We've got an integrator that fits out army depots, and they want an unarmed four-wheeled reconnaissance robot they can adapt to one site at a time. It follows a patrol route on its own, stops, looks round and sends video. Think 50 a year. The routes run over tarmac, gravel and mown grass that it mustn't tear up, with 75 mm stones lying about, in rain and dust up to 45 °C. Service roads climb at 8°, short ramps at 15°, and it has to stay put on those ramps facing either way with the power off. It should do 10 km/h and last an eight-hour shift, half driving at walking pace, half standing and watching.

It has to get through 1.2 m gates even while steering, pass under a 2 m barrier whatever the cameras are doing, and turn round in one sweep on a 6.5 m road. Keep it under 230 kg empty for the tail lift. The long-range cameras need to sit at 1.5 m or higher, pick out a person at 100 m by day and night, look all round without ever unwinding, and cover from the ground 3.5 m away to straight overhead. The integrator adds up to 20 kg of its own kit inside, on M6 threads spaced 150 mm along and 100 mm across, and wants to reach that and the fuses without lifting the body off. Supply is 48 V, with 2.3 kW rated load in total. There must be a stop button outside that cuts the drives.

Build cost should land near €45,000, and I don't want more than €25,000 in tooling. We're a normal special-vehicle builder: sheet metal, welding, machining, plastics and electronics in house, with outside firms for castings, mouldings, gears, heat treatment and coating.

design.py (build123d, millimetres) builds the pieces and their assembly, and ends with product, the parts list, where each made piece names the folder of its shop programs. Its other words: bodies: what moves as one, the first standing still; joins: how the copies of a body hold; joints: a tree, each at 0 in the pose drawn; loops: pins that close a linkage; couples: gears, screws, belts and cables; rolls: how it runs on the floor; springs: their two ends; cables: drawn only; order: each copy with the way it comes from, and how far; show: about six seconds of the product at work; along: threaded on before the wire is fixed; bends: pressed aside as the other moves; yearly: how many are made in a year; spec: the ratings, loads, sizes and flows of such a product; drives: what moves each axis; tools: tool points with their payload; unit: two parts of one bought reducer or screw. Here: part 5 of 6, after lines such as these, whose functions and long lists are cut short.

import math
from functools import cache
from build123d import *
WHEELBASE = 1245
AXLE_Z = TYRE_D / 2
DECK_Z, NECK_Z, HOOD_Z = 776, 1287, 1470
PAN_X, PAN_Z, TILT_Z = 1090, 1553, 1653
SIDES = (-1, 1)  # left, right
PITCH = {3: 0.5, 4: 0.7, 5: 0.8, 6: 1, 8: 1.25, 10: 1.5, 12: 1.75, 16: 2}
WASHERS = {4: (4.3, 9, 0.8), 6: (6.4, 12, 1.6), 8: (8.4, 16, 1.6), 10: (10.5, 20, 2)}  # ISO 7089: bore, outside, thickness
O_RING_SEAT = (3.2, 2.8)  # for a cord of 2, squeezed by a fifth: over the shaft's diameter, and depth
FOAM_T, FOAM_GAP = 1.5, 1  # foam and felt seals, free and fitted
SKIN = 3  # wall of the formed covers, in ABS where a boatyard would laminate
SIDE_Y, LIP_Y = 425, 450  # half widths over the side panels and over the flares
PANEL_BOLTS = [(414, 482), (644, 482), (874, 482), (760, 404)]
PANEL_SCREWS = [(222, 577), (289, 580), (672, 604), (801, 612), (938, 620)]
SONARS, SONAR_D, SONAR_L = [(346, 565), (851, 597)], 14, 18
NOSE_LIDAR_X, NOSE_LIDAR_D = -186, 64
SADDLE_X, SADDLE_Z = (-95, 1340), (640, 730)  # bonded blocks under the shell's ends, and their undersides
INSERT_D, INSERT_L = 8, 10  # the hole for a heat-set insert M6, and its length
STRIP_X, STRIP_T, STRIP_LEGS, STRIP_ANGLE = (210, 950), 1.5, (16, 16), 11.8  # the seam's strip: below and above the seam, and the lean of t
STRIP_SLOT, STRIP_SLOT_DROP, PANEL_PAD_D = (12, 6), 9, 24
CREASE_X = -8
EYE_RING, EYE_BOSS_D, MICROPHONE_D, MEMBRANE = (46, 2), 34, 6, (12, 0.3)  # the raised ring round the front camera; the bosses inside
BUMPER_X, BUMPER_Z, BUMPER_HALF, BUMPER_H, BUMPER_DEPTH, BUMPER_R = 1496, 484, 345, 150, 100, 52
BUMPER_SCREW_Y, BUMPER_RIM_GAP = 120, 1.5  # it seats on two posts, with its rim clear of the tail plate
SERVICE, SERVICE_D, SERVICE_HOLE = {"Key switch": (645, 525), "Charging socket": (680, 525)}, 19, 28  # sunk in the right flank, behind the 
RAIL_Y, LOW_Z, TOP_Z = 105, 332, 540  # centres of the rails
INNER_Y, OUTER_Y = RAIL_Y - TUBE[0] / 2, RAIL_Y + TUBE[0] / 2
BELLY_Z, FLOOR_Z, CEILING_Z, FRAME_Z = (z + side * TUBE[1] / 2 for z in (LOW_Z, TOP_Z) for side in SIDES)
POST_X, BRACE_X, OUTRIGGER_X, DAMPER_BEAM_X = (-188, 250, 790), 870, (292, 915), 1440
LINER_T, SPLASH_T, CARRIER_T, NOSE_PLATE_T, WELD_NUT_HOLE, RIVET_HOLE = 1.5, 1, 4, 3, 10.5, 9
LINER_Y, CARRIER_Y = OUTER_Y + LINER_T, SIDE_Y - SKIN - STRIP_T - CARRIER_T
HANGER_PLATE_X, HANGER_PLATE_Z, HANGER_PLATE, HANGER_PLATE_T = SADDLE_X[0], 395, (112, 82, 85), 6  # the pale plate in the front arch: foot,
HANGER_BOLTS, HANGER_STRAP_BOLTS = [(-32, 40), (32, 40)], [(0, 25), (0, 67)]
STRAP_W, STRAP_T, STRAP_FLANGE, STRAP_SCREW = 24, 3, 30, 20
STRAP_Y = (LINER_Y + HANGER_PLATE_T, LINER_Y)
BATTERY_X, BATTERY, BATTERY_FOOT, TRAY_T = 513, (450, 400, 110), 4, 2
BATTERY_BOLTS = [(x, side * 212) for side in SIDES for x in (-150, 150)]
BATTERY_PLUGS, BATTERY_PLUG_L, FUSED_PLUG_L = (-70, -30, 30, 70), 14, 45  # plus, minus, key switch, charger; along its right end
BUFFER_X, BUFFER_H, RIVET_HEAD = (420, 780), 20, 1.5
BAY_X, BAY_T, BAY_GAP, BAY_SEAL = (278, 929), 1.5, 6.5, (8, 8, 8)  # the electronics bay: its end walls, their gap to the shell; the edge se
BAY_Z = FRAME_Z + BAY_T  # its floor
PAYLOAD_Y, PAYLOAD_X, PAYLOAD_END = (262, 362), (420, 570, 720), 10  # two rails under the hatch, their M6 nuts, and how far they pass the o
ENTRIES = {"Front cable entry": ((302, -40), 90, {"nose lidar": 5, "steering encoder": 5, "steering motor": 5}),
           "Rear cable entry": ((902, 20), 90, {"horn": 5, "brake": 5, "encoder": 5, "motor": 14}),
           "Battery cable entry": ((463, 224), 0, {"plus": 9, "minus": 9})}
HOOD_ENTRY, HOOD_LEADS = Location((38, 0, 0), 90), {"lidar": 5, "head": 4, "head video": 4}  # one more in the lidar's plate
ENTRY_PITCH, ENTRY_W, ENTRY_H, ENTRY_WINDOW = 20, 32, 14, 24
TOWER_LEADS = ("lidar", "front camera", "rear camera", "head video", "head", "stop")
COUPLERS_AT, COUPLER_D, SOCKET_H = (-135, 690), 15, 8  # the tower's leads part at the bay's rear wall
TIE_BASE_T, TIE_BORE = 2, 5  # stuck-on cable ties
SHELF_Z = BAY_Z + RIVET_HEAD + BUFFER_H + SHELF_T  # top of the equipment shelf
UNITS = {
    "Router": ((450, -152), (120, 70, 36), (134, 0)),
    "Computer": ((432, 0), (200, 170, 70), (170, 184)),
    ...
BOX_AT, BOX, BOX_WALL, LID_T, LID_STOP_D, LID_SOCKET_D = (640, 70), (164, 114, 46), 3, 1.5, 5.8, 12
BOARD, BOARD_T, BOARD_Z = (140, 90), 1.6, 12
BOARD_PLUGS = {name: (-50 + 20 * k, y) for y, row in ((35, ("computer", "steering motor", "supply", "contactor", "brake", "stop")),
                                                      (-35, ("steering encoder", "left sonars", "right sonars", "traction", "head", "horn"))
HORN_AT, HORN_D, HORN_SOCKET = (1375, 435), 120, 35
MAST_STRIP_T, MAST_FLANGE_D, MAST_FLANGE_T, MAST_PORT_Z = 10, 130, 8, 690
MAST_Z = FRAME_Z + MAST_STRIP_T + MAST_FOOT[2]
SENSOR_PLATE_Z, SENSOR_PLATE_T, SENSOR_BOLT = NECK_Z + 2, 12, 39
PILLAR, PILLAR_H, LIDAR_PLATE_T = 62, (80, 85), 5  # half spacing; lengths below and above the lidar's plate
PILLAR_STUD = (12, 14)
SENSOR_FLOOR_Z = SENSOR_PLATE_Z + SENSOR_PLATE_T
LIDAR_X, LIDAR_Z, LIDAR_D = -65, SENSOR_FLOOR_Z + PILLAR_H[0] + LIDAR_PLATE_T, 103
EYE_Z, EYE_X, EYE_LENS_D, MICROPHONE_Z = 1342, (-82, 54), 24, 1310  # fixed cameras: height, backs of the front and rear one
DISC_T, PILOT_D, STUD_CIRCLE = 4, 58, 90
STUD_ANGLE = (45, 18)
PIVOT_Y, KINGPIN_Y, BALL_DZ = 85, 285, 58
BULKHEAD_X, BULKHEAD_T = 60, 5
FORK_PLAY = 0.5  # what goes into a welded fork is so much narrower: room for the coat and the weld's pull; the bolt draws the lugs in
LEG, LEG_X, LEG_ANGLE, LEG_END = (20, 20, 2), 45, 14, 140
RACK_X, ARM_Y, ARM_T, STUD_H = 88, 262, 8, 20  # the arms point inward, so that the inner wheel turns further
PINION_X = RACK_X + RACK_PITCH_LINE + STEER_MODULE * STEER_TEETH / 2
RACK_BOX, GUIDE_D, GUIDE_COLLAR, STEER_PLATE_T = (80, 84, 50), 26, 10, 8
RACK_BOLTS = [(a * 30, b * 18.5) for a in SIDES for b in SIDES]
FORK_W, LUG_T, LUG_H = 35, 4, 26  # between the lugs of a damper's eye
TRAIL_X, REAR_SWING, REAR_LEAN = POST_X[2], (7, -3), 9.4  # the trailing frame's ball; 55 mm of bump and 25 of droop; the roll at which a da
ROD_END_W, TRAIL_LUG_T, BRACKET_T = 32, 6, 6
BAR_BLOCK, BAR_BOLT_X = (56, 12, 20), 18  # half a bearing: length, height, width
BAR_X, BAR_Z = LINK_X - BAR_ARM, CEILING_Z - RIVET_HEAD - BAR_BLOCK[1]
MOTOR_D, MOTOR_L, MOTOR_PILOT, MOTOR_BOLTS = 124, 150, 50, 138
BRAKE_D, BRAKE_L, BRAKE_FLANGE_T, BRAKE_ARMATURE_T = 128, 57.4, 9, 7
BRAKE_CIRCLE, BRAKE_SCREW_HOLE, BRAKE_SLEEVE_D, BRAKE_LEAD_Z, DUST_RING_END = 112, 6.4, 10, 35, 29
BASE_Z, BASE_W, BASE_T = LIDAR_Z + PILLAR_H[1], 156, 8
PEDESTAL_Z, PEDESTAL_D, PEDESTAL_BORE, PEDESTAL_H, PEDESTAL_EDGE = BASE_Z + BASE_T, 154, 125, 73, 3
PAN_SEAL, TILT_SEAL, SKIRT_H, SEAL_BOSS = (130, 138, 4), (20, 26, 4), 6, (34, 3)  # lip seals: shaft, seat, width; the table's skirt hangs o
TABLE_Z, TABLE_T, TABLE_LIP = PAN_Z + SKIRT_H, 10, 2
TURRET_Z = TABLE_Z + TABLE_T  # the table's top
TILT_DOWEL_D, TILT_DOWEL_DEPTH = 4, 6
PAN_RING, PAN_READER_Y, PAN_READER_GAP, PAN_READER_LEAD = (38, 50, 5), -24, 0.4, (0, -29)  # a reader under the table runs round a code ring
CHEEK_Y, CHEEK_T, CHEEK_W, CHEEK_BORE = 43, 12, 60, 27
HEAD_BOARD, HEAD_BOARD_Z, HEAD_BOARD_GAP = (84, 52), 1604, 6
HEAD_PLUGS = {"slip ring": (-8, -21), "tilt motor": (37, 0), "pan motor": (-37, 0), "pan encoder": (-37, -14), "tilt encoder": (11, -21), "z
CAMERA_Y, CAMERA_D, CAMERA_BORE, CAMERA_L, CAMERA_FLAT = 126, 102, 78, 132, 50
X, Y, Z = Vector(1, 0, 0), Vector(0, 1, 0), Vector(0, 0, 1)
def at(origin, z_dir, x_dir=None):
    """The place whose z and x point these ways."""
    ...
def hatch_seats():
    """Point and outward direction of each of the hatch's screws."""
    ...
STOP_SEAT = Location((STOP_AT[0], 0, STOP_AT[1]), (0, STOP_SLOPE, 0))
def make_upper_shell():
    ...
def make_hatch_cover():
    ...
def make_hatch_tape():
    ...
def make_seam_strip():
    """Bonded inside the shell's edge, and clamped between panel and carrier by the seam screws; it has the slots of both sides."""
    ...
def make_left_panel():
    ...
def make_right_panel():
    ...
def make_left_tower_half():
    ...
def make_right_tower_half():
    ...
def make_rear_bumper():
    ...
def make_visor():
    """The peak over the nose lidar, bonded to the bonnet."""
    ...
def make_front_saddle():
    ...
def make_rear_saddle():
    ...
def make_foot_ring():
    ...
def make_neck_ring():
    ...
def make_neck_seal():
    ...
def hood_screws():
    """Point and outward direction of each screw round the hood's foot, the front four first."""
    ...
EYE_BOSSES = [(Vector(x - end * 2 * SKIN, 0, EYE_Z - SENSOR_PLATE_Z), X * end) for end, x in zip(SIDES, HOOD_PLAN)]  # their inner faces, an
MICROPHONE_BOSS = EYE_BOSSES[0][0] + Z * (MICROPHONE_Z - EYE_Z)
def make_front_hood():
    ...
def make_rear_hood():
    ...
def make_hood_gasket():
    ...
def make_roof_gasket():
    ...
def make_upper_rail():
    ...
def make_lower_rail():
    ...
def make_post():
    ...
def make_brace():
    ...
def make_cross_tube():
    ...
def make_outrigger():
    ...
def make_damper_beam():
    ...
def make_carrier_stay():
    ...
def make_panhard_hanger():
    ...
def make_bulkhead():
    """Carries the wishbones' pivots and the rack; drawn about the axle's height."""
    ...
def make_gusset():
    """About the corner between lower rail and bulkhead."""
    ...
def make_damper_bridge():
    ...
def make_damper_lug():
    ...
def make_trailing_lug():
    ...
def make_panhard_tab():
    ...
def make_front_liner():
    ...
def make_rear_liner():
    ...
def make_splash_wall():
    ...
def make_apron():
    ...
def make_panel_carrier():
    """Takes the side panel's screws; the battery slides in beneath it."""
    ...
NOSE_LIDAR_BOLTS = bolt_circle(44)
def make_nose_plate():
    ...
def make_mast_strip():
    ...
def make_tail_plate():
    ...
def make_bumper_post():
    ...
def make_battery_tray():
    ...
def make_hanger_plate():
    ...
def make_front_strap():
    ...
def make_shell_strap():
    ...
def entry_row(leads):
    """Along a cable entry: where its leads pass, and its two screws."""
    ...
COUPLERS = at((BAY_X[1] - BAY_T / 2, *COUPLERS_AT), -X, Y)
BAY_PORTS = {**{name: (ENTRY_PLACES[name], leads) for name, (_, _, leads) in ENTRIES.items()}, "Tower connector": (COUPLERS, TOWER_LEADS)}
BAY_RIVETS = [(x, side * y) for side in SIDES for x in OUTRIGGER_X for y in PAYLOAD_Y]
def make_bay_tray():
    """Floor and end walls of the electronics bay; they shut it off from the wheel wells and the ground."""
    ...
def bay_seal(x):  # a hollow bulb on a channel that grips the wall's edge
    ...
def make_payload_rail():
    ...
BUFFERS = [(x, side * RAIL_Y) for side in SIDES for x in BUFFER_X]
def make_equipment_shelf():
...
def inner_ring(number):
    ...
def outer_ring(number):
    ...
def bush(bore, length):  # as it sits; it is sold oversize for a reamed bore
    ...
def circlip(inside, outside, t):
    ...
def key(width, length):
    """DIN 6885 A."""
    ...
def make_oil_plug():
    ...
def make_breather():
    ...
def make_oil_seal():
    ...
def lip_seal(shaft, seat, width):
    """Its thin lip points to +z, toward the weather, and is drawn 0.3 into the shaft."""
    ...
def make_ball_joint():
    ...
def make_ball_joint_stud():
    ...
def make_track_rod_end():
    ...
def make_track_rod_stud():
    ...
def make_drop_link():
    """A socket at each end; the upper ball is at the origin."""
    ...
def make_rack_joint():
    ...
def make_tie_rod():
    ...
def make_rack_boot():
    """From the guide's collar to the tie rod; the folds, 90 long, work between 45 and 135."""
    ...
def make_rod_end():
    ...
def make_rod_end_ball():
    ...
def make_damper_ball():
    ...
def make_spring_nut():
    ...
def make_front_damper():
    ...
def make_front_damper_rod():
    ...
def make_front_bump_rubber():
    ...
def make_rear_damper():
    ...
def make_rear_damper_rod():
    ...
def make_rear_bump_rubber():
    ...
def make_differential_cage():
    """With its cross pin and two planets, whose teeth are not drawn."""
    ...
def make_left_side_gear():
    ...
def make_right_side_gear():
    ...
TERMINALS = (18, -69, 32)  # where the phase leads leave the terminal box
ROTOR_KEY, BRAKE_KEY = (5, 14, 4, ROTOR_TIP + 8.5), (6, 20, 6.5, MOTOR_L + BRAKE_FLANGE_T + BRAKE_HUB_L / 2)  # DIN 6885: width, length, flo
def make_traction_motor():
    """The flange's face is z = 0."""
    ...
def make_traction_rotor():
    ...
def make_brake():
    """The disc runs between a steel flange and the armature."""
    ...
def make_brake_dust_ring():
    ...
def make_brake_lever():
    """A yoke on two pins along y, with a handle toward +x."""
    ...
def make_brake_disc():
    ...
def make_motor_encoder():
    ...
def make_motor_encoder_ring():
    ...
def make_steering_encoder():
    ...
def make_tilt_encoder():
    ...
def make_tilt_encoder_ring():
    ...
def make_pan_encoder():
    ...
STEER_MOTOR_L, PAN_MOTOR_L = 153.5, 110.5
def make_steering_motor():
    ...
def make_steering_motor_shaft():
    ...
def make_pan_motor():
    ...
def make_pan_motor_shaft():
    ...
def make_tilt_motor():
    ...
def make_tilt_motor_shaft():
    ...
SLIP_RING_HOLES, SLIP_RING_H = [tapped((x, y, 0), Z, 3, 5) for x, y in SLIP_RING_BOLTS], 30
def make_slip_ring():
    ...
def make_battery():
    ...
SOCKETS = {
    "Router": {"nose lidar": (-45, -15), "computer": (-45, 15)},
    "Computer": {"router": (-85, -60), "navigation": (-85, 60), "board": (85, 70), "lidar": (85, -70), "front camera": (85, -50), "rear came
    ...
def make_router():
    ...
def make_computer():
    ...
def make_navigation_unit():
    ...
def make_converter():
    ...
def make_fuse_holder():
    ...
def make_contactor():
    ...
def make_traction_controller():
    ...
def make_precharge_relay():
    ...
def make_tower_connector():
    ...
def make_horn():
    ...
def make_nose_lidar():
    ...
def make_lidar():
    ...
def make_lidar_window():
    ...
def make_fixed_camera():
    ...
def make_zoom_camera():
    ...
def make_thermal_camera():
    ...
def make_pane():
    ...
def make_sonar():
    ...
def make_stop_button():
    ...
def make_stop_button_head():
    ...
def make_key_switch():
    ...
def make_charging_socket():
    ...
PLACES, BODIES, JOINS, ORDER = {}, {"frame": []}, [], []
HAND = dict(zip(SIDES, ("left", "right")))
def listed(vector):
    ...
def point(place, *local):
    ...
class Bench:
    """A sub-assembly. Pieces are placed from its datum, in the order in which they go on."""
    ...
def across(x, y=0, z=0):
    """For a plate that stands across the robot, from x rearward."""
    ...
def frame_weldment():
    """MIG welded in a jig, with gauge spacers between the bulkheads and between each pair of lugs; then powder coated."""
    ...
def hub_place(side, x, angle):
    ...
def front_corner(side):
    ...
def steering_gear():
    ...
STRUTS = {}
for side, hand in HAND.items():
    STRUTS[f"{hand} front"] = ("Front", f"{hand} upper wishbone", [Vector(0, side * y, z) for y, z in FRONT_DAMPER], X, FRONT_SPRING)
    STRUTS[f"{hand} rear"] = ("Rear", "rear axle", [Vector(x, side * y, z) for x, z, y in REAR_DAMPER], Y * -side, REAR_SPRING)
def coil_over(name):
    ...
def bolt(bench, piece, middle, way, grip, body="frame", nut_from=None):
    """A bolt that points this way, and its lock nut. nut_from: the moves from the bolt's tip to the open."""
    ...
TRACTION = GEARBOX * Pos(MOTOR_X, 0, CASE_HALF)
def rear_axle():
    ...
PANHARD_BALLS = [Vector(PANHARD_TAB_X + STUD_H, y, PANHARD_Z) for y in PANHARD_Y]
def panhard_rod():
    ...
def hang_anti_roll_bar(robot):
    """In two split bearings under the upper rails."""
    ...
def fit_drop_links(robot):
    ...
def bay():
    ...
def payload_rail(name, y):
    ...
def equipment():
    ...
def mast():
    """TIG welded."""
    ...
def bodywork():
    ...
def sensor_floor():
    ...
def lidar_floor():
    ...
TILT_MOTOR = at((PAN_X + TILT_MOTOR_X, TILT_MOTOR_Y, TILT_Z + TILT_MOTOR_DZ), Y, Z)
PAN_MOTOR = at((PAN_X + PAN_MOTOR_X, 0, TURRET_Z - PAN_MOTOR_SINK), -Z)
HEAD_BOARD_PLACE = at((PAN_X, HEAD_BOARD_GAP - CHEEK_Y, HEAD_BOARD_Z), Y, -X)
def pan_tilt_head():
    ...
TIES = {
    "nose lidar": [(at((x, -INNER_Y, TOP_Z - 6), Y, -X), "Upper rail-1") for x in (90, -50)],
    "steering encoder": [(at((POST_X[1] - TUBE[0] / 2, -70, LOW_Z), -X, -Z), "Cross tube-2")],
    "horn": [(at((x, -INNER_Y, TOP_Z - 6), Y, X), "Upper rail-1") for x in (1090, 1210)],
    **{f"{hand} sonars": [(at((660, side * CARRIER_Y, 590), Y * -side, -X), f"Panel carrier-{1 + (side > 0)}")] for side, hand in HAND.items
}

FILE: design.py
def final_assembly():
    robot = Bench("robot")
    robot.fit(frame_weldment())
    robot.put("Clinch nut", *(at((BATTERY_X + x, y, FLOOR_Z), -Z) for x, y in BATTERY_BOLTS), press=["Battery tray-1"])
    for k, side in enumerate(SIDES, 1):
        out = Y * side
        robot.put("Clinch nut", *(at((HANGER_PLATE_X + x, side * OUTER_Y, HANGER_PLATE_Z + z), -out) for x, z in HANGER_BOLTS), press=[f"Front liner-{k}"])
        robot.put("Rivet nut", at((SADDLE_X[1], side * OUTER_Y, TOP_Z), out), crimp=[f"Upper rail-{k}"])
        robot.put("Rivet nut", *(at((BAR_X + end * BAR_BOLT_X, side * RAIL_Y, CEILING_Z), -Z) for end in SIDES), crimp=[f"Upper rail-{k}"])
        hanger = at((HANGER_PLATE_X, side * LINER_Y, HANGER_PLATE_Z), out, X * -side)
        robot.put("Hanger plate", hanger)
        robot.screw("Hexagon bolt M6x12", HANGER_BOLTS, HANGER_PLATE_T, on=hanger)
        robot.put("Panel pad", *(at((x, side * (CARRIER_Y + CARRIER_T), z), out) for x, z in PANEL_BOLTS), glue=[f"Panel carrier-{k}"])
    robot.put("Horn", at((HORN_AT[0], -LINER_Y, HORN_AT[1]), -Y), way=[Y * -16, X * -150])
    robot.put("Lock nut M8", at((HORN_AT[0], -OUTER_Y, HORN_AT[1]), Y))

    # Running gear
    for side in SIDES:
        robot.fit(front_corner(side), Y * side, 400)
        for level in SIDES:
            bolt(robot, "Hexagon bolt M10x150", (0, side * PIVOT_Y, AXLE_Z + level * BALL_DZ), X, 2 * (BULKHEAD_X + BULKHEAD_T))
    robot.fit(steering_gear(), [Z * 25, X * 70, Z * -350])
    robot.screw("Cap screw M6x14", RACK_BOLTS, 0, -Z, across(BULKHEAD_X, 0, AXLE_Z))
    for side, hand in HAND.items():
        robot.put("Lock nut M10", at((RACK_X, side * ARM_Y, AXLE_Z - STUD_H - ARM_T), -Z), body=f"{hand} knuckle")
    hang_anti_roll_bar(robot)
    robot.fit(rear_axle(), -Z, 300)
    bolt(robot, "Hexagon bolt M12x65", (TRAIL_X, 0, AXLE_Z), Y, ROD_END_W + FORK_PLAY + 2 * TRAIL_LUG_T)
    robot.fit(panhard_rod(), [X * 25, Z * -150])
    for ball, holder in zip(PANHARD_BALLS, ("rear axle", "frame")):
        robot.put("Lock nut M10", at(ball - X * (STUD_H + ARM_T), -X), travel=20, body=holder)
    fit_drop_links(robot)
    for name, (end, arm, (foot, top), pin, _) in STRUTS.items():
        front = end == "Front"
        robot.fit(coil_over(name), Y * math.copysign(1, foot.Y) + Z * 0.2 if front else [X * 25, Z * -63, X * 12, Z * -52, X * 200], 60)
        bolt(robot, "Hexagon bolt M10x60", top, pin, FORK_W + 2 * LUG_T, nut_from=None if front else [X * 30, pin * -150])
        bolt(robot, "Hexagon bolt M10x60", foot, pin, FORK_W + 2 * (LUG_T if front else BRACKET_T), arm)

    # Supply and electronics
    for fitting, (x, z) in SERVICE.items():
        robot.put(fitting, at((x, CARRIER_Y + CARRIER_T, z), Y))
        robot.put("Panel nut", at((x, CARRIER_Y, z), -Y))
    battery = Pos(BATTERY_X, 0, FLOOR_Z + TRAY_T)
    robot.put("Battery", battery, way=Y, travel=680)
    robot.screw("Cap screw M6x12", BATTERY_BOLTS, BATTERY_FOOT, on=battery)
    robot.fit(bay(), travel=150)
    for k, (x, y) in enumerate(BAY_RIVETS):
        robot.put("Tray rivet nut", Pos(x, y, BAY_Z), crimp=[f"Outrigger-{1 + k // len(PAYLOAD_Y)}"])
    for k, side in enumerate(SIDES, 1):
        robot.put("Tray rivet nut", *(Pos(x, side * RAIL_Y, BAY_Z) for x in BUFFER_X), crimp=[f"Upper rail-{k}"])
    for name, y in zip(("inner", "outer"), PAYLOAD_Y):
        robot.fit(payload_rail(name, y))
        robot.on_washers("Cap screw M6x40", "Washer M6", [Pos(x, y, BAY_Z + RIVET_HEAD + LEG[1]) for x in OUTRIGGER_X])
    for ties in TIES.values():
        for place, host in ties:
            robot.put("Tie mount", place, travel=20, glue=[host])
    robot.put("Fused plug", *(battery * at((x, BATTERY[1] / 2 + BATTERY_PLUG_L, BATTERY[2] / 2), Y) for x in BATTERY_PLUGS[2:]))
    robot.put("Rubber buffer", *(Pos(x, y, BAY_Z + RIVET_HEAD) for x, y in BUFFERS))
    robot.fit(equipment())
    robot.put("Safety washer", *(Pos(x, y, SHELF_Z) for x, y in BUFFERS))
    robot.screw("Cap screw M6x10", BUFFERS, SHELF_Z + 1)
    robot.put("Nose lidar", Pos(NOSE_LIDAR_X, 0, FRAME_Z + NOSE_PLATE_T))
    robot.screw("Cap screw M4x10", NOSE_LIDAR_BOLTS, FRAME_Z, -Z, Pos(NOSE_LIDAR_X, 0, 0))
    robot.fit(mast())  # its five leads are drawn in and plugged into the bay's rear wall now, before the shell goes on
    robot.on_washers("Cap screw M10x25", "Washer M10", [Pos(PAN_X + x, y, MAST_Z) for x, y in MAST_BOLTS])

    # Covers
    bumper = across(BUMPER_X, 0, BUMPER_Z)
    robot.put("Rear bumper", bumper, travel=120)
    robot.on_washers("Panel bolt M8x16", "Panel washer M8", [bumper * Pos(side * BUMPER_SCREW_Y, 0, BUMPER_DEPTH) for side in SIDES])
    robot.fit(bodywork(), travel=900)
    robot.put("Hatch cover")
    robot.put("Hatch screw M5x16", *(at(seat + out * (FOAM_GAP + SKIN), out) for seat, out in hatch_seats()), travel=20)
    for side, hand in HAND.items():
        out = Y * side
        for k, heights in enumerate(([HANGER_PLATE_Z + z for _, z in HANGER_STRAP_BOLTS], [TOP_Z])):
            robot.on_washers("Hexagon bolt M6x20" if k else "Hexagon bolt M6x12", "Washer M6", [at((SADDLE_X[k], side * (STRAP_Y[k] + STRAP_T), z), out) for z in heights])
        panel = Bench(f"{hand} panel")
        panel.put(f"{hand.title()} panel", at(out * SIDE_Y, out, X * -side))
        panel.put("Sonar", *(at((x, side * SIDE_Y, z), out) for x, z in SONARS))
        panel.put("Sonar nut", *(at((x, side * (SIDE_Y - SKIN), z), -out) for x, z in SONARS))
        robot.fit(panel, out)
        robot.on_washers("Panel bolt M8x20", "Panel washer M8", [at((x, side * SIDE_Y, z), out) for x, z in PANEL_BOLTS])
        robot.on_washers("Panel screw M4x10", "Seam washer M4", [at((x, side * SIDE_Y, z), out) for x, z in PANEL_SCREWS])

    # Tower and head
    axis = Pos(PAN_X, 0, 0)
    robot.fit(sensor_floor())
    robot.screw("Cap screw M6x20", SENSOR_BOLTS, SENSOR_FLOOR_Z, on=axis)
    robot.put("Lower pillar", *(axis * Pos(x, y, SENSOR_FLOOR_Z) for x, y in PILLARS))
    robot.fit(lidar_floor())
    robot.put("Upper pillar", *(axis * Pos(x, y, LIDAR_Z) for x, y in PILLARS))
    foot = axis * Pos(0, 0, SENSOR_PLATE_Z)
    robot.put("Lens O-ring", *(foot * at(boss + way * O_RING_SEAT[1] / 2, way) for boss, way in EYE_BOSSES))
    front, rear = (Bench(f"{end} hood", datum=foot) for end in ("front", "rear"))
    halves = front.put("Front hood") + rear.put("Rear hood")
    front.put("Sound membrane", at(MICROPHONE_BOSS, X), glue=halves[:1])
    rear.put("Hood gasket", *(at((CREASE_X + (FOAM_GAP - FOAM_T - side * FOAM_T) / 2, 0, 0), X * side, Y * side) for side in SIDES), way=-X, glue=halves[1:])
    for end, half in zip(SIDES, (front, rear)):
        robot.fit(half, X * end, 150)
    robot.put("Hood screw M3x8", *(foot * at(*screw) for screw in hood_screws()))
    robot.put("Roof gasket", axis * Pos(0, 0, HOOD_Z), glue=halves)
    robot.fit(pan_tilt_head())
    robot.screw("Head screw M8x20", PILLARS, PEDESTAL_Z, on=axis)

    for end, x, angle in zip(("front", "rear"), (0, WHEELBASE), STUD_ANGLE):
        for side, hand in HAND.items():
            wheel = Bench(f"{hand} {end} wheel", f"{hand} {end} wheel", hub_place(side, x, angle) * Pos(0, 0, DISC_T))
            robot.unit([("Rim", wheel.datum, wheel.body), ("Tyre", wheel.datum, wheel.body)], Y * side, 250)
            robot.put("Wheel nut", *(wheel.datum * Pos(x, y, 0) for x, y in STUDS), body=wheel.body)
    ORDER.extend(robot.steps)


final_assembly()


# ================================================================ harness
def cable(d, *route, finish="black rubber"):
    """route: corners, which are rounded to 4 d, with a body's name before those that it carries."""
    body, corners, through = "frame", [], []
    for item in route:
        if isinstance(item, str):
            body = item
        else:
            corners.append((body, Vector(item)))
    for k, ((first, a), (second, b)) in enumerate(zip(corners, corners[1:])):
        way, bends = (b - a).normalized(), (k > 0, k < len(corners) - 2)
        back = min(4 * d, 0.98 * (b - a).length / max(sum(bends), 1))
        through += [[first, listed(a + way * back * bends[0]), listed(way)], [second, listed(b - way * back * bends[1]), listed(way)]]
    return {"d": d, "finish": finish, "through": through}


def socket(name, plug, height=100):
    """Up from a socket on the shelf."""
    (x, y), (dx, dy), z = (BOX_AT, BOARD_PLUGS[plug], BOX[2] + LID_T) if name == "Board" else (UNITS[name][0], SOCKETS[name][plug], UNITS[name][1][2])
    return [(x + dx, y + dy, SHELF_Z + z + SOCKET_H), (x + dx, y + dy, SHELF_Z + height)]


def jumper(d, start, end, height=100, **more):
    return cable(d, *socket(*start, height), *socket(*end, height)[::-1], **more)


def drop(name, plug, height, *via, lead=None, to=CEILING_Z - 15):
    """From a socket down through its entry in the bay's floor."""
    lead = lead or plug
    place, leads = next(port for port in BAY_PORTS.values() if lead in port[1])
    x, y, _ = point(place, *entry_row(leads)[0][lead])
    return [*socket(name, plug, height), *((*corner, SHELF_Z + height) for corner in [*via, (x, y)]), (x, y, to)]


def coupler(lead, end, length=30):
    """Away from the tower connector: end 1 into the bay, -1 out of it."""
    return [point(COUPLERS, *entry_row(TOWER_LEADS)[0][lead], ENTRY_H / 2 + end * (ENTRY_H / 2 + SOCKET_H + z)) for z in (0, length)]


def tied(run):
    """Straight through each tie of a run."""
    return [point(place, end * 30, 0, TIE_BASE_T + TIE_BORE / 2) for place, _ in TIES[run] for end in SIDES]


def battery_lead(k, y, z, plug=0):
    """Out of the battery to y, and up to z."""
    x, middle = BATTERY_X + BATTERY_PLUGS[k], FLOOR_Z + TRAY_T + BATTERY[2] / 2
    return [(x, BATTERY[1] / 2 + BATTERY_PLUG_L + plug, middle), (x, y, middle), (x, y, z)]


def up_the_mast(lead, length, x, y, z):
    """From the tower connector in through the port at y and z from its centre, and up to the sensor plate at x and y from the pan axis."""
    return [*coupler(lead, -1, length), (BAY_X[1] + 20 + length, y, MAST_PORT_Z + z), (PAN_X + x, y, MAST_PORT_Z + z), (PAN_X + x, y, SENSOR_FLOOR_Z + 5)]


def through_deck(lead, height):
    return [point(Pos(PAN_X, 0, LIDAR_Z) * HOOD_ENTRY, *entry_row(HOOD_LEADS)[0][lead], z) for z in (-18, height)]


def camera_lead(side, name):
    """With a slack loop under the tilt shaft's port."""
    start, out = head_plug(name, 36)
    x, low = PAN_X - 1.5 * side, HEAD_BOARD_Z - 4
    return cable(2.5, "turret", start, out, (out.X, out.Y, low), (x, TILT_PORT_Y, low), "cameras", (x, TILT_PORT_Y, TILT_Z), *((x + back, side * (CAMERA_Y - gap), TILT_Z) for back, gap in ((0, 34), (52, 34), (52, 24))))


def head_plug(name, length, offset=0):
    x, y = HEAD_PLUGS[name]
    return [point(HEAD_BOARD_PLACE, x, y + offset, BOARD_T + z) for z in (0, length)]


def harness():
    red, sonar_y = {"finish": "red rubber"}, SIDE_Y - SONAR_L
    controller, brake = "Traction controller", TRACTION * Pos(0, 0, MOTOR_L)
    cables = [
        cable(9, *drop("Fuse holder", "battery", 85, lead="plus", to=520), *battery_lead(0, 255, 480)[::-1], **red),
        cable(9, *drop(controller, "minus", 110, (845, 224), to=520), *battery_lead(1, 255, 480)[::-1]),
        jumper(9, ("Fuse holder", "contactor"), ("Contactor", "fuse"), 110, **red),
        jumper(9, ("Contactor", "controller"), (controller, "plus"), 110, **red),
        jumper(5, ("Fuse holder", "precharge"), ("Precharge relay", "fuse"), 62, **red),
        jumper(5, ("Precharge relay", "controller"), (controller, "precharge"), 82, **red),
        jumper(4, ("Contactor", "relay"), ("Precharge relay", "coil"), 92),
        jumper(5, ("Fuse holder", "converter"), ("Converter", "plus"), 80, **red),
        jumper(5, (controller, "converter"), ("Converter", "minus"), 80),
        cable(9, *socket("Converter", "board", 92), (BOX_AT[0] - 20, BOX_AT[1] - 35, SHELF_Z + 95), *socket("Board", "supply", 95)[::-1], **red),
        jumper(5, ("Computer", "board"), ("Board", "computer"), 100),
        jumper(5, ("Computer", "router"), ("Router", "computer"), 100),
        jumper(4, ("Computer", "navigation"), ("Navigation unit", "computer"), 100),
        jumper(5, ("Board", "traction"), (controller, "board"), 80),
        jumper(5, ("Board", "contactor"), ("Contactor", "coil"), 92),
        *(cable(4, *((BOX_AT[0] + x, BOX_AT[1] + y, SHELF_Z + z) for z in (BOARD_Z + BOARD_T, BOX[2] + LID_T - 10))) for x, y in BOARD_PLUGS.values()),  # 120 long, coiled under the lid
        cable(5, *drop("Router", "nose lidar", 70, (302, -167)), (190, -70, CEILING_Z - 15), *tied("nose lidar"), (-150, 0, 500), (NOSE_LIDAR_X, 0, 500), (NOSE_LIDAR_X, 0, FRAME_Z + NOSE_PLATE_T)),
        cable(5, *drop("Board", "steering motor", 110), (PINION_X, 0, 470), (PINION_X, 0, AXLE_Z + RACK_BOX[2] / 2 + STEER_PLATE_T + STEER_MOTOR_L)),
        cable(5, *drop("Board", "steering encoder", 90), (232, -70, 470), *tied("steering encoder"), (215, -60, 196), (170, 0, 196), (PINION_X + 18, 0, 196)),
        cable(14, *drop(controller, "motor", 120, to=510), "rear axle", (845, 55, 365), (950, 48, 325), point(TRACTION, Vector(TERMINALS) + X * 70), point(TRACTION, TERMINALS)),
        cable(5, *drop("Board", "brake", 100, (725, 20)), (835, 10, 410), "rear axle", (925, 10, 280), (950, 190, 286), point(brake, 0, -90, BRAKE_LEAD_Z), point(brake, 0, -BRAKE_D / 2, BRAKE_LEAD_Z)),
        cable(5, *drop(controller, "encoder", 80), (845, 25, 410), "rear axle", (935, 25, 292), (945, 217, 298), point(brake, 0, -90, BRAKE_L + 8), point(brake, 0, -24, BRAKE_L + 8)),
        cable(5, *drop("Board", "horn", 90, to=TOP_Z - 6), *tied("horn"), (HORN_AT[0] - HORN_SOCKET, -60, HORN_AT[1]), (HORN_AT[0] - HORN_SOCKET, -LINER_Y - 4, HORN_AT[1])),
        *(cable(5, *socket("Board" if lead in BOARD_PLUGS else "Computer", lead, height), *coupler(lead, 1)[::-1]) for lead, height in zip(TOWER_LEADS, (104, 104, 104, 104, 120, 130))),
        *(cable(d, *battery_lead(k, 300, z, FUSED_PLUG_L), (x, 340, z), (x, CARRIER_Y + CARRIER_T - 30, z)) for k, d, (x, z) in zip((2, 3), (6, 9), SERVICE.values())),
        cable(5, *coupler("stop", -1, 20), (990, -85, 730), (1150, -85, 690), point(STOP_SEAT, 0, 0, -70), point(STOP_SEAT, 0, 0, -34)),
        cable(5, *up_the_mast("lidar", 72, 12, -7, -3), *through_deck("lidar", 50), (PAN_X + 4, -7, LIDAR_Z + 50), (PAN_X + 4, -7, LIDAR_Z + 10), (PAN_X + LIDAR_X + LIDAR_D / 2 - 0.4, -7, LIDAR_Z + 10)),
        cable(4, *up_the_mast("front camera", 62, -14, 0, 7), (PAN_X - 14, 0, EYE_Z), (PAN_X + EYE_X[0], 0, EYE_Z)),
        cable(4, *up_the_mast("rear camera", 52, 18, 5, -7), (PAN_X + 18, 0, EYE_Z), (PAN_X + EYE_X[1], 0, EYE_Z)),
        cable(4, *up_the_mast("head video", 42, 0, 2.2, -1), *through_deck("head video", 45), (PAN_X, 2.2, BASE_Z - 14), (PAN_X, 2.2, PEDESTAL_Z)),
        cable(4, *up_the_mast("head", 32, 0, -2.2, 3), (PAN_X, -2.2, EYE_Z), *through_deck("head", 45), (PAN_X, -2.2, BASE_Z - 14), (PAN_X, -2.2, PEDESTAL_Z)),
        cable(3, "turret", (PAN_X, 0, PEDESTAL_Z + SLIP_RING_H), (PAN_X, 0, TURRET_Z + 13), *head_plug("slip ring", 12)[::-1]),
        cable(3, "turret", *head_plug("pan motor", 12), point(PAN_MOTOR, 0, 29, 7 - PAN_MOTOR_L), point(PAN_MOTOR, 0, 16.5, 7 - PAN_MOTOR_L)),
        cable(2, "turret", *head_plug("pan encoder", 16), *((PAN_X + PAN_READER_LEAD[0], PAN_READER_LEAD[1] + y, TABLE_Z + z) for y, z in ((8, 34), (0, 18), (0, 0)))),
        cable(2, "turret", *head_plug("tilt encoder", 11), (PAN_X - 16, -24.4, TILT_Z), (PAN_X - 16, 10 - CHEEK_Y, TILT_Z)),
    ]
    for side, hand in HAND.items():
        (x0, z0), (x1, z1) = SONARS
        cables += [
            cable(5, *socket("Board", f"{hand} sonars", 136), (x1 + 3, side * 215, SHELF_Z + 136), (x1 + 3, side * 340, 690), (x1 + 3, side * 360, z1), (x1 + 3, side * sonar_y, z1)),
            cable(5, (x1 - 3, side * sonar_y, z1), (x1 - 3, side * 385, z1), *tied(f"{hand} sonars"), (x0, side * 385, z0), (x0, side * sonar_y, z0)),
            cable(1.4, "turret", *head_plug("tilt motor", 12, side), point(TILT_MOTOR, -97, side * 10.4, -32), point(TILT_MOTOR, -97, side * 10.4, -17.9)),
            camera_lead(side, "zoom camera" if side < 0 else "thermal camera"),
        ]
    return cables


def copies(name, piece):
    return [place * piece for place in PLACES[name]]


if __name__ == "__main__":
    assembly = Compound(children=[
        *copies("Lower rail", make_lower_rail()),  # Lower rail
        *copies("Cross tube", make_cross_tube()),  # Cross tube
        *copies("Trailing lug", make_trailing_lug()),  # Trailing lug
        *copies("Post", make_post()),  # Post
        *copies("Brace", make_brace()),  # Brace
        *copies("Upper rail", make_upper_rail()),  # Upper rail
        *copies("Bulkhead", make_bulkhead()),  # Bulkhead
        *copies("Gusset", make_gusset()),  # Gusset
        *copies("Battery tray", make_battery_tray()),  # Battery tray
        *copies("Damper bridge", make_damper_bridge()),  # Damper bridge
        *copies("Nose plate", make_nose_plate()),  # Nose plate
        *copies("Mast strip", make_mast_strip()),  # Mast strip
        *copies("Panhard hanger", make_panhard_hanger()),  # Panhard hanger
        *copies("Panhard tab", make_panhard_tab()),  # Panhard tab
        *copies("Tail plate", make_tail_plate()),  # Tail plate
        *copies("Bumper post", make_bumper_post()),  # Bumper post
        *copies("Damper beam", make_damper_beam()),  # Damper beam
        *copies("Damper lug", make_damper_lug()),  # Damper lug
        *copies("Outrigger", make_outrigger()),  # Outrigger
        *copies("Carrier stay", make_carrier_stay()),  # Carrier stay
        *copies("Front liner", make_front_liner()),  # Front liner
        *copies("Rear liner", make_rear_liner()),  # Rear liner
        *copies("Panel carrier", make_panel_carrier()),  # Panel carrier
        *copies("Weld nut", make_weld_nut()),  # Weld nut
        *copies("Splash wall", make_splash_wall()),  # Splash wall
        *copies("Apron", make_apron()),  # Apron
        *copies("Clinch nut", clinch_nut(6)),  # Clinch nut
        *copies("Rivet nut", make_rivet_nut()),  # Rivet nut
        *copies("Hanger plate", make_hanger_plate()),  # Hanger plate
        *copies("Hexagon bolt M6x12", hex_bolt(6, 12)),  # Hexagon bolt M6x12
        *copies("Panel pad", washer(11, PANEL_PAD_D, STRIP_T)),  # Panel pad
        *copies("Knuckle", make_knuckle()),  # Knuckle
        *copies("Stub axle", make_stub_axle()),  # Stub axle
        *copies("Steering arm", make_steering_arm()),  # Steering arm
        *copies("Front hub", make_front_hub()),  # Front hub
        *copies("Inner ring 6204", inner_ring(6204)),  # Inner ring 6204
        *copies("Outer ring 6204", outer_ring(6204)),  # Outer ring 6204
        *copies("Hub spacer", make_hub_spacer()),  # Hub spacer
        *copies("Inner ring 6205", inner_ring(6205)),  # Inner ring 6205
        *copies("Outer ring 6205", outer_ring(6205)),  # Outer ring 6205
        *copies("Bore circlip", circlip(46, 55, 2)),  # Bore circlip
        *copies("Wheel stud M10x30", cap_screw(10, 30)),  # Wheel stud M10x30
        *copies("Pivot bar", make_pivot_bar()),  # Pivot bar
        *copies("Wishbone leg", make_wishbone_leg()),  # Wishbone leg
        *copies("Wishbone nose", make_wishbone_nose()),  # Wishbone nose
        *copies("Pivot bush", bush(15, 17)),  # Pivot bush
        *copies("Pivot sleeve", make_pivot_sleeve()),  # Pivot sleeve
        *copies("Ball joint", make_ball_joint()),  # Ball joint
        *copies("Ball joint stud", make_ball_joint_stud()),  # Ball joint stud
        *copies("Thin nut M16", thin_nut(16)),  # Thin nut M16
        *copies("Hub washer", washer(*HUB_WASHER)),  # Hub washer
        *copies("Lock nut M16", lock_nut(16)),  # Lock nut M16
        *copies("Hexagon bolt M10x150", hex_bolt(10, 150)),  # Hexagon bolt M10x150
        *copies("Lock nut M10", lock_nut(10)),  # Lock nut M10
        *copies("Steering motor plate", make_steering_motor_plate()),  # Steering motor plate
        *copies("Steering motor", make_steering_motor()),  # Steering motor
        *copies("Steering motor shaft", make_steering_motor_shaft()),  # Steering motor shaft
        *copies("Countersunk screw M5x16", sunk_screw(5, 16)),  # Countersunk screw M5x16
        *copies("Steering key", key(*STEER_KEY[:2])),  # Steering key
        *copies("Steering pinion", make_steering_pinion()),  # Steering pinion
        *copies("Set screw M5x8", set_screw(5, 8)),  # Set screw M5x8
        *copies("Encoder magnet", dowel(6, 3)),  # Encoder magnet
        *copies("Rack housing", make_rack_housing()),  # Rack housing
        *copies("Pinion bush", bush(10, 10)),  # Pinion bush
        *copies("Rack guide", make_rack_guide()),  # Rack guide
        *copies("Set screw M4x12", set_screw(4, 12)),  # Set screw M4x12
        *copies("Rack", make_rack()),  # Rack
        *copies("Cap screw M6x20", cap_screw(6, 20)),  # Cap screw M6x20
        *copies("Steering encoder", make_steering_encoder()),  # Steering encoder
        *copies("Cap screw M4x10", cap_screw(4, 10)),  # Cap screw M4x10
        *copies("Rack joint", make_rack_joint()),  # Rack joint
        *copies("Tie rod", make_tie_rod()),  # Tie rod
        *copies("Rack boot", make_rack_boot()),  # Rack boot
        *copies("Boot clip", washer(34, 35.2, 7)),  # Boot clip
        *copies("Thin nut M10", thin_nut(10)),  # Thin nut M10
        *copies("Track rod end", make_track_rod_end()),  # Track rod end
        *copies("Track rod stud", make_track_rod_stud()),  # Track rod stud
        *copies("Cap screw M6x14", cap_screw(6, 14)),  # Cap screw M6x14
        *copies("Bar block", make_bar_block()),  # Bar block
        *copies("Anti-roll bar", make_anti_roll_bar()),  # Anti-roll bar
        *copies("Washer M6", washer(*WASHERS[6])),  # Washer M6
        *copies("Cap screw M6x40", cap_screw(6, 40)),  # Cap screw M6x40
        *copies("Countershaft", make_countershaft()),  # Countershaft
        *copies("Countershaft key", key(*COUNTER_KEY[:2])),  # Countershaft key
        *copies("First gear", make_first_gear()),  # First gear
        *copies("Shim ring", washer(20, 28, 2)),  # Shim ring
        *copies("Differential cage", make_differential_cage()),  # Differential cage
        *copies("Left side gear", make_left_side_gear()),  # Left side gear
        *copies("Right side gear", make_right_side_gear()),  # Right side gear
        *copies("Final gear", make_final_gear()),  # Final gear
        *copies("Cap screw M8x30", cap_screw(8, 30)),  # Cap screw M8x30
        *copies("Inner ring 6006", inner_ring(6006)),  # Inner ring 6006
        *copies("Outer ring 6006", outer_ring(6006)),  # Outer ring 6006
        *copies("Right gear case", make_right_gear_case()),  # Right gear case
        *copies("Case dowel", dowel(CASE_DOWEL_D, 12)),  # Case dowel
        *copies("Left gear case", make_left_gear_case()),  # Left gear case
        *copies("Cap screw M5x70", cap_screw(5, 70)),  # Cap screw M5x70
        *copies("Copper ring", washer(10.2, 14, 1)),  # Copper ring
        *copies("Oil plug", make_oil_plug()),  # Oil plug
        *copies("Breather", make_breather()),  # Breather
        *copies("Pilot O-ring", o_ring(MOTOR_PILOT)),  # Pilot O-ring
        *copies("Traction motor", make_traction_motor()),  # Traction motor
        *copies("Traction rotor", make_traction_rotor()),  # Traction rotor
        *copies("Motor key", key(*ROTOR_KEY[:2])),  # Motor key
        *copies("Brake key", key(*BRAKE_KEY[:2])),  # Brake key
        *copies("Motor pinion", make_motor_pinion()),  # Motor pinion
        *copies("Pinion washer", washer(5.3, 20, 1.2)),  # Pinion washer

        *copies("Cap screw M5x12", cap_screw(5, 12)),  # Cap screw M5x12
        *copies("Brake", make_brake()),  # Brake
        *copies("Brake dust ring", make_brake_dust_ring()),  # Brake dust ring
        *copies("Brake disc", make_brake_disc()),  # Brake disc
        *copies("Brake lever", make_brake_lever()),  # Brake lever
        *copies("Cap screw M6x70", cap_screw(6, 70)),  # Cap screw M6x70
        *copies("Motor encoder", make_motor_encoder()),  # Motor encoder
        *copies("Motor encoder ring", make_motor_encoder_ring()),  # Motor encoder ring
        *copies("Cap screw M3x8", cap_screw(3, 8)),  # Cap screw M3x8
        *copies("Axle flange", make_axle_flange()),  # Axle flange
        *copies("Axle tube", make_axle_tube()),  # Axle tube
        *copies("Axle bracket", make_axle_bracket()),  # Axle bracket
        *copies("Bearing housing", make_bearing_housing()),  # Bearing housing
        *copies("Oil seal", make_oil_seal()),  # Oil seal
        *copies("Cap screw M8x20", cap_screw(8, 20)),  # Cap screw M8x20
        *copies("Half shaft", make_half_shaft()),  # Half shaft
        *copies("Hub key", key(*SHAFT_KEY[:2])),  # Hub key
        *copies("Rear hub", make_rear_hub()),  # Rear hub
        *copies("Hub nut", flange_nut(16)),  # Hub nut
        *copies("Hub cap", make_hub_cap()),  # Hub cap
        *copies("Long axle tube", make_long_axle_tube()),  # Long axle tube
        *copies("Long half shaft", make_long_half_shaft()),  # Long half shaft
        *copies("Trailing nose", make_trailing_nose()),  # Trailing nose
        *copies("Trailing arm", make_trailing_arm()),  # Trailing arm
        *copies("Trailing end", make_trailing_end()),  # Trailing end
        *copies("Rod end", make_rod_end()),  # Rod end
        *copies("Rod end ball", make_rod_end_ball()),  # Rod end ball
        *copies("Fork shim", make_fork_shim()),  # Fork shim
        *copies("Hexagon bolt M10x60", hex_bolt(10, 60)),  # Hexagon bolt M10x60
        *copies("Hexagon bolt M12x65", hex_bolt(12, 65)),  # Hexagon bolt M12x65
        *copies("Lock nut M12", lock_nut(12)),  # Lock nut M12
        *copies("Panhard rod", make_panhard_rod()),  # Panhard rod
        *copies("Drop link", make_drop_link()),  # Drop link
        *copies("Drop link stud", make_track_rod_stud()),  # Drop link stud
        *copies("Front damper", make_front_damper()),  # Front damper
        *copies("Front damper rod", make_front_damper_rod()),  # Front damper rod
        *copies("Front bump rubber", make_front_bump_rubber()),  # Front bump rubber
        *copies("Front damper ball", make_damper_ball()),  # Front damper ball
        *copies("Front spring", make_front_spring()),  # Front spring
        *copies("Spring nut", make_spring_nut()),  # Spring nut
        *copies("Rear damper", make_rear_damper()),  # Rear damper
        *copies("Rear damper rod", make_rear_damper_rod()),  # Rear damper rod
        *copies("Rear bump rubber", make_rear_bump_rubber()),  # Rear bump rubber
        *copies("Rear damper ball", make_damper_ball()),  # Rear damper ball
        *copies("Rear spring", make_rear_spring()),  # Rear spring
        *copies("Battery", make_battery()),  # Battery
        *copies("Cap screw M6x12", cap_screw(6, 12)),  # Cap screw M6x12
        *copies("Bay tray", make_bay_tray()),  # Bay tray
        *copies("Small clinch nut", clinch_nut(4)),  # Small clinch nut
        *copies("Front cable entry", cable_entry(ENTRIES["Front cable entry"][2])),  # Front cable entry
        *copies("Cap screw M4x20", cap_screw(4, 20)),  # Cap screw M4x20
        *copies("Rear cable entry", cable_entry(ENTRIES["Rear cable entry"][2])),  # Rear cable entry
        *copies("Battery cable entry", cable_entry(ENTRIES["Battery cable entry"][2])),  # Battery cable entry
        *copies("Tower connector", make_tower_connector()),  # Tower connector
        *copies("Front bay seal", bay_seal(BAY_X[0])),  # Front bay seal
        *copies("Rear bay seal", bay_seal(BAY_X[1])),  # Rear bay seal
        *copies("Tray rivet nut", make_rivet_nut()),  # Tray rivet nut
        *copies("Payload rail", make_payload_rail()),  # Payload rail
        *copies("Tie mount", make_tie_mount()),  # Tie mount
        *copies("Fused plug", make_fused_plug()),  # Fused plug
        *copies("Key switch", make_key_switch()),  # Key switch
        *copies("Panel nut", panel_nut(SERVICE_D, 3)),  # Panel nut
        *copies("Charging socket", make_charging_socket()),  # Charging socket
        *copies("Rubber buffer", make_rubber_buffer()),  # Rubber buffer
        *copies("Equipment shelf", make_equipment_shelf()),  # Equipment shelf
        *copies("Router", make_router()),  # Router
        *copies("Computer", make_computer()),  # Computer
        *copies("Navigation unit", make_navigation_unit()),  # Navigation unit
        *copies("Converter", make_converter()),  # Converter
        *copies("Fuse holder", make_fuse_holder()),  # Fuse holder
        *copies("Precharge relay", make_precharge_relay()),  # Precharge relay
        *copies("Contactor", make_contactor()),  # Contactor
        *copies("Traction controller", make_traction_controller()),  # Traction controller
        *copies("Board box", make_board_box()),  # Board box
        *copies("Lid gasket", make_lid_gasket()),  # Lid gasket
        *copies("Vehicle board", make_vehicle_board()),  # Vehicle board
        *copies("Tapping screw 2.9x9.5", tapping_screw(2.9, 9.5)),  # Tapping screw 2.9x9.5
        *copies("Box lid", make_box_lid()),  # Box lid
        *copies("Lid socket", make_lid_socket()),  # Lid socket
        *copies("Lid socket nut", panel_nut(LID_SOCKET_D, 3)),  # Lid socket nut
        *copies("Tapping screw 4.2x13", tapping_screw(4.2, 13)),  # Tapping screw 4.2x13
        *copies("Safety washer", washer(6.4, 10, 1)),  # Safety washer
        *copies("Cap screw M6x10", cap_screw(6, 10)),  # Cap screw M6x10
        *copies("Nose lidar", make_nose_lidar()),  # Nose lidar
        *copies("Horn", make_horn()),  # Horn
        *copies("Lock nut M8", lock_nut(8)),  # Lock nut M8
        *copies("Mast foot", make_mast_foot()),  # Mast foot
        *copies("Mast", make_mast()),  # Mast
        *copies("Mast flange", make_mast_flange()),  # Mast flange
        *copies("Washer M10", washer(*WASHERS[10])),  # Washer M10
        *copies("Cap screw M10x25", cap_screw(10, 25)),  # Cap screw M10x25
        *copies("Rear bumper", make_rear_bumper()),  # Rear bumper
        *copies("Panel washer M8", washer(*WASHERS[8])),  # Panel washer M8
        *copies("Panel bolt M8x16", button_screw(8, 16)),  # Panel bolt M8x16
        *copies("Left tower half", make_left_tower_half()),  # Left tower half
        *copies("Foot ring", make_foot_ring()),  # Foot ring
        *copies("Neck ring", make_neck_ring()),  # Neck ring
        *copies("Right tower half", make_right_tower_half()),  # Right tower half
        *copies("Threaded insert", make_threaded_insert()),  # Threaded insert
        *copies("Neck seal", make_neck_seal()),  # Neck seal
        *copies("Upper shell", make_upper_shell()),  # Upper shell
        *copies("Visor", make_visor()),  # Visor
        *copies("Seam strip", make_seam_strip()),  # Seam strip
        *copies("Hatch tape", make_hatch_tape()),  # Hatch tape
        *copies("Well nut", make_well_nut()),  # Well nut
        *copies("Front saddle", make_front_saddle()),  # Front saddle
        *copies("Front strap", make_front_strap()),  # Front strap
        *copies("Rear saddle", make_rear_saddle()),  # Rear saddle
        *copies("Shell strap", make_shell_strap()),  # Shell strap
        *copies("Stop button", make_stop_button()),  # Stop button
        *copies("Stop button head", make_stop_button_head()),  # Stop button head
        *copies("Stop button nut", washer(16, 20, 4)),  # Stop button nut
        *copies("Hatch cover", make_hatch_cover()),  # Hatch cover
        *copies("Hatch screw M5x16", button_screw(5, 16)),  # Hatch screw M5x16
        *copies("Hexagon bolt M6x20", hex_bolt(6, 20)),  # Hexagon bolt M6x20
        *copies("Left panel", make_left_panel()),  # Left panel
        *copies("Sonar", make_sonar()),  # Sonar
        *copies("Sonar nut", panel_nut(SONAR_D, 3)),  # Sonar nut
        *copies("Panel bolt M8x20", button_screw(8, 20)),  # Panel bolt M8x20
        *copies("Seam washer M4", washer(*WASHERS[4])),  # Seam washer M4
        *copies("Panel screw M4x10", button_screw(4, 10)),  # Panel screw M4x10
        *copies("Right panel", make_right_panel()),  # Right panel
        *copies("Sensor plate", make_sensor_plate()),  # Sensor plate
        *copies("Camera bracket", make_camera_bracket()),  # Camera bracket
        *copies("Fixed camera", make_fixed_camera()),  # Fixed camera
        *copies("Lower pillar", standoff(8, 13, PILLAR_H[0], PILLAR_STUD[0])),  # Lower pillar
        *copies("Lidar plate", make_lidar_plate()),  # Lidar plate
        *copies("Deck tape", make_deck_tape()),  # Deck tape
        *copies("Hood cable entry", cable_entry(HOOD_LEADS)),  # Hood cable entry
        *copies("Lidar", make_lidar()),  # Lidar
        *copies("Lidar window", make_lidar_window()),  # Lidar window
        *copies("Upper pillar", standoff(8, 13, PILLAR_H[1], PILLAR_STUD[1])),  # Upper pillar
        *copies("Lens O-ring", o_ring(EYE_LENS_D)),  # Lens O-ring
        *copies("Front hood", make_front_hood()),  # Front hood
        *copies("Rear hood", make_rear_hood()),  # Rear hood
        *copies("Sound membrane", dowel(*MEMBRANE, 0)),  # Sound membrane
        *copies("Hood gasket", make_hood_gasket()),  # Hood gasket
        *copies("Hood screw M3x8", button_screw(3, 8)),  # Hood screw M3x8
        *copies("Roof gasket", make_roof_gasket()),  # Roof gasket
        *copies("Pan hub", make_pan_hub()),  # Pan hub
        *copies("Inner ring 6005", inner_ring(6005)),  # Inner ring 6005
        *copies("Outer ring 6005", outer_ring(6005)),  # Outer ring 6005
        *copies("Pan spacer", make_pan_spacer()),  # Pan spacer
        *copies("Pan gear", make_pan_gear()),  # Pan gear
        *copies("Pan encoder ring", washer(*PAN_RING)),  # Pan encoder ring
        *copies("Cap screw M4x16", cap_screw(4, 16)),  # Cap screw M4x16
        *copies("Tilt motor bracket", make_tilt_motor_bracket()),  # Tilt motor bracket
        *copies("Tilt motor", make_tilt_motor()),  # Tilt motor
        *copies("Tilt motor shaft", make_tilt_motor_shaft()),  # Tilt motor shaft
        *copies("Button screw M4x10", button_screw(4, 10)),  # Button screw M4x10
        *copies("Tilt pinion", make_tilt_pinion()),  # Tilt pinion
        *copies("Set screw M4x6", set_screw(4, 6)),  # Set screw M4x6
        *copies("Pan table", make_pan_table()),  # Pan table
        *copies("Pan seal", lip_seal(*PAN_SEAL)),  # Pan seal
        *copies("Pan spindle", make_pan_spindle()),  # Pan spindle
        *copies("Cap screw M4x12", cap_screw(4, 12)),  # Cap screw M4x12
        *copies("Pan encoder", make_pan_encoder()),  # Pan encoder
        *copies("Pan motor", make_pan_motor()),  # Pan motor
        *copies("Pan motor shaft", make_pan_motor_shaft()),  # Pan motor shaft
        *copies("Cap screw M3x10", cap_screw(3, 10)),  # Cap screw M3x10
        *copies("Pan pinion", make_pan_pinion()),  # Pan pinion
        *copies("Tilt shaft", make_tilt_shaft()),  # Tilt shaft
        *copies("Port grommet", make_port_grommet()),  # Port grommet
        *copies("Tilt gear", make_tilt_gear()),  # Tilt gear
        *copies("Tilt cheek", make_tilt_cheek()),  # Tilt cheek
        *copies("Inner ring 6804", inner_ring(6804)),  # Inner ring 6804
        *copies("Outer ring 6804", outer_ring(6804)),  # Outer ring 6804
        *copies("Tilt encoder", make_tilt_encoder()),  # Tilt encoder
        *copies("Tilt encoder ring", make_tilt_encoder_ring()),  # Tilt encoder ring
        *copies("Board standoff", standoff(3, 5.5, HEAD_BOARD_GAP, 6)),  # Board standoff
        *copies("Head board", make_head_board()),  # Head board
        *copies("Cap screw M3x6", cap_screw(3, 6)),  # Cap screw M3x6
        *copies("Tilt circlip", circlip(19, 23.6, 1.2)),  # Tilt circlip
        *copies("Tilt dowel", dowel(TILT_DOWEL_D, 10)),  # Tilt dowel
        *copies("Cap screw M5x16", cap_screw(5, 16)),  # Cap screw M5x16
        *copies("Cap screw M5x20", cap_screw(5, 20)),  # Cap screw M5x20
        *copies("Pan circlip", circlip(23.9, 30, 1.2)),  # Pan circlip
        *copies("Pedestal", make_pedestal()),  # Pedestal
        *copies("Head base", make_head_base()),  # Head base
        *copies("Slip ring", make_slip_ring()),  # Slip ring
        *copies("Cap screw M3x12", cap_screw(3, 12)),  # Cap screw M3x12
        *copies("Tilt seal", lip_seal(*TILT_SEAL)),  # Tilt seal
        *copies("Turret cover", make_turret_cover()),  # Turret cover
        *copies("Side gasket", make_side_gasket()),  # Side gasket
        *copies("Crown gasket", make_crown_gasket()),  # Crown gasket
        *copies("Camera bezel", make_camera_bezel()),  # Camera bezel
        *copies("Glass pane", make_pane()),  # Glass pane
        *copies("Camera housing", make_camera_housing()),  # Camera housing
        *copies("Camera gasket", make_camera_gasket()),  # Camera gasket
        *copies("Sunshield", make_sunshield()),  # Sunshield
        *copies("Shield screw M4x8", button_screw(4, 8)),  # Shield screw M4x8
        *copies("Shaft O-ring", o_ring(20)),  # Shaft O-ring
        *copies("Camera arm", make_camera_arm()),  # Camera arm
        *copies("Set screw M5x6", set_screw(5, 6)),  # Set screw M5x6
        *copies("Camera cap", make_camera_cap()),  # Camera cap
        *copies("Zoom camera", make_zoom_camera()),  # Zoom camera
        *copies("Sealing washer", washer(3.2, 7, 0.5)),  # Sealing washer
        *copies("Cap screw M3x16", cap_screw(3, 16)),  # Cap screw M3x16
        *copies("Germanium pane", make_pane()),  # Germanium pane
        *copies("Thermal camera", make_thermal_camera()),  # Thermal camera
        *copies("Head screw M8x20", button_screw(8, 20)),  # Head screw M8x20
        *copies("Rim", make_rim()),  # Rim
        *copies("Tyre", make_tyre()),  # Tyre
        *copies("Wheel nut", flange_nut(10)),  # Wheel nut
    ])


# ================================================================ product
CREAM, PALE, BLACK = "#d9d3b0 paint", "#b9c9c2 paint", "black paint"
STEEL, ALUMINIUM, SHEET_ALUMINIUM = "mild steel S235", "aluminium 6061-T6", "aluminium 5052-H32"
MADE = [
    ("ABS", CREAM, "Upper shell, Hatch cover, Left panel, Right panel, Left tower half, Right tower half"),
    ("ABS", "black plastic", "Rear bumper, Foot ring, Neck ring, Front saddle, Rear saddle"),
    ("PA12", "black plastic", "Board box"),
    ("PA12", CREAM, "Visor, Front hood, Rear hood"),
    ("PA12", PALE, "Turret cover"),
    (STEEL, BLACK, "Upper rail, Lower rail, Post, Brace, Cross tube, Outrigger, Damper beam, Carrier stay, Panhard hanger, Bulkhead, Damper bridge, Damper lug, Trailing lug, Panhard tab, "
                   "Front liner, Rear liner, Splash wall, Apron, Panel carrier, Nose plate, Mast strip, Tail plate, Bumper post, Battery tray, Pivot bar, Wishbone leg, "
                   "Wishbone nose, Trailing nose, Trailing end, Axle bracket, Shell strap, Gusset"),
    ("structural steel S355", BLACK, "Knuckle, Steering arm, Stub axle, Axle flange, Axle tube, Long axle tube, Bearing housing, Trailing arm"),
    (STEEL, "zinc steel", "Hanger plate, Front strap, Fork shim"),
    ("steel C45", "blackened steel", "Front hub, Rear hub, Panhard rod"),
    ("steel C45", "steel", "Hub spacer, Rack, Steering pinion, Pan gear, Pan pinion, Tilt gear, Tilt pinion"),
    ("alloy steel 42CrMo4", "steel", "Final gear, Countershaft, First gear, Motor pinion, Half shaft, Long half shaft"),
    ("alloy steel 42CrMo4", BLACK, "Anti-roll bar"),
    ("stainless steel 304", "stainless steel", "Pivot sleeve"),
    ("stainless steel 303", "stainless steel", "Pan spindle, Tilt shaft"),
    (ALUMINIUM, BLACK, "Left gear case, Right gear case"),
    (ALUMINIUM, "aluminium", "Rack housing, Steering motor plate, Payload rail, Mast foot, Mast, Mast flange, Sensor plate, Lidar plate, Pan hub, Pan spacer, Tilt cheek, Tilt motor bracket"),
    (ALUMINIUM, PALE, "Head base, Pedestal, Pan table, Camera housing, Camera cap, Camera bezel, Camera arm"),
    (SHEET_ALUMINIUM, "aluminium", "Bay tray, Seam strip, Equipment shelf, Box lid, Camera bracket"),
    (SHEET_ALUMINIUM, PALE, "Sunshield"),
    ("acetal (POM)", "white plastic", "Rack guide"),
    ("acetal (POM)", "black plastic", "Bar block"),
    ("spring steel", BLACK, "Front spring, Rear spring"),
    ("rubber EPDM", "black rubber", "Camera gasket"),
    ("foam", "light grey rubber", "Crown gasket, Side gasket, Lid gasket, Neck seal, Hood gasket, Roof gasket"),  # closed-cell EPDM
    ("FR4", "green paint", "Vehicle board, Head board"),
]
# Standard parts, by the words before the size in their name
STANDARDS = {"Cap screw": "ISO4762", "Wheel stud": "ISO4762", "Head screw": "ISO7380", "Shield screw": "ISO7380", "Button screw": "ISO7380", "Panel bolt": "ISO7380", "Panel screw": "ISO7380", "Hood screw": "ISO7380",
             "Hatch screw": "ISO7380", "Countersunk screw": "ISO10642", "Set screw": "ISO4026", "Tapping screw": "TAPPING", "Hexagon bolt": "ISO4017", "Lock nut": "ISO7040", "Thin nut": "ISO4035",
             "Washer": "ISO7089", "Panel washer": "ISO7089", "Seam washer": "ISO7089", "Inner ring": "BEARING", "Outer ring": "BEARING"}
LOOKS = {"Panel bolt": BLACK, "Panel washer": BLACK, "Panel screw": CREAM, "Seam washer": CREAM, "Hood screw": CREAM, "Hatch screw": CREAM, "Head screw": PALE, "Shield screw": "stainless steel", "Inner ring": "steel", "Outer ring": "steel"}


def thread(male, d, start, end, pitch=None, way=Z):
    return {"male": male, "d": d, "pitch": pitch or PITCH[d], "from": listed(way * start), "to": listed(way * end)}


def bought(name, grams, finish, material="steel", holes=(), threads=()):
    tapped_holes = [{"male": False, "d": hole["d"], "pitch": hole["pitch"], "from": listed(hole["at"]), "to": listed(hole["at"] + hole["along"] * hole["depth"])} for hole in holes]
    return {"bought": name, "grams": grams, "finish": finish, "material": material, **({"threads": [*tapped_holes, *threads]} if holes or threads else {})}


def parts_of(name, **parts):
    return {piece.replace("_", " "): bought(name, *entry) for piece, entry in parts.items()}


MALE, FEMALE, ZINC = True, False, "zinc steel"
BOUGHT = {
    **{name: {"bought": f"{STANDARDS[kind]} {size}", "finish": LOOKS.get(kind, ZINC)} for name in PLACES for kind, _, size in [name.rpartition(" ")] if kind in STANDARDS},
    "Threaded insert": bought("heat-set threaded insert M6 x 10, knurl 8.7, for a hole of 8, brass", 2.4, "brass", "brass", threads=[thread(FEMALE, 6, 0, -INSERT_L)]),
    "Clinch nut": {"bought": "CLINCH M6"},
    "Small clinch nut": {"bought": "CLINCH M4"},
    "Case dowel": {"bought": "ISO2338 5x12"},
    "Encoder magnet": {"bought": "MAGNET 6x3"},  # magnetised across its diameter
    "Tilt dowel": {"bought": "ISO2338 4x10"},
    "Lens O-ring": {"bought": "ORING 24x2"},
    "Shaft O-ring": {"bought": "ORING 20x2"},
    "Pilot O-ring": {"bought": "ORING 50x2"},
    "Sealing washer": {"bought": "NYLON M3"},
    "Wheel nut": bought("serrated flange nut M10, class 8, zinc plated, DIN 6923", 13, ZINC, threads=[thread(FEMALE, 10, 0, 10)]),
    "Hub nut": bought("serrated flange nut M16, class 8, zinc plated, DIN 6923", 45, ZINC, threads=[thread(FEMALE, 16, 0, 16)]),
    "Boot clip": {**bought("stepless ear clamp 34 x 7", 3.7, "stainless steel", "stainless steel 304"), "flexible": True},
    "Weld nut": bought("hexagon weld nut M8, DIN 929", 6, BLACK, threads=[thread(FEMALE, 8, 0, 6.5)]),
    "Safety washer": bought("ribbed safety washer 6.4 x 10 x 1", 0.4, "blackened steel", "spring steel"),
    "Rivet nut": bought("blind rivet nut M6, flat head, sheet 0.5-3, steel", 4, ZINC, threads=[thread(FEMALE, 6, -7.5, -14)]),
    "Tray rivet nut": bought("blind rivet nut M6 x 14, flat head, grip 2-4, steel", 4.5, ZINC, threads=[thread(FEMALE, 6, -7.5, -14)]),
    "Well nut": bought("rubber well nut M5 with brass thread, hole 9.5, wall 1-5", 2, "black rubber", "rubber EPDM", threads=[thread(FEMALE, 5, -7, -12)]),
    "Panel pad": bought("self-adhesive spacer disc 11 x 24 x 1.5, nylon", 0.6, "black plastic", "PA6"),
    "Lid socket": bought("keyed panel socket M12x1, sealed, 16 A, with pigtail and board plug", 14, "nickel", "brass", threads=[thread(MALE, LID_SOCKET_D, 0, -10, 1)]),
    "Lid socket nut": bought("thin panel nut M12x1, hexagon 15, 3 thick, brass", 2, "nickel", "brass", threads=[thread(FEMALE, LID_SOCKET_D, 0, 3, 1)]),
    "Fused plug": bought("sealed plug M20x1 with a 58 V blade fuse: 2 A for the key, 25 A for the charger", 30, "black plastic", "PA6", threads=[thread(FEMALE, 20, -10, 0, 1)]),
    "Panel nut": bought("thin panel nut M19x1, hexagon 22, 3 thick, brass", 4, "nickel", "brass", threads=[thread(FEMALE, SERVICE_D, 0, 3, 1)]),
    "Sonar nut": bought("thin panel nut M14x1, hexagon 17, 3 thick, brass", 2.5, "nickel", "brass", threads=[thread(FEMALE, SONAR_D, 0, 3, 1)]),
    "Copper ring": bought("flat sealing ring DIN 7603 10 x 14 x 1, copper, for M10", 0.6, "copper", "copper"),
    "Breather": bought("breather vent M10x1, brass", 18, "brass", "brass", threads=[thread(MALE, 10, 0, -8, 1)]),
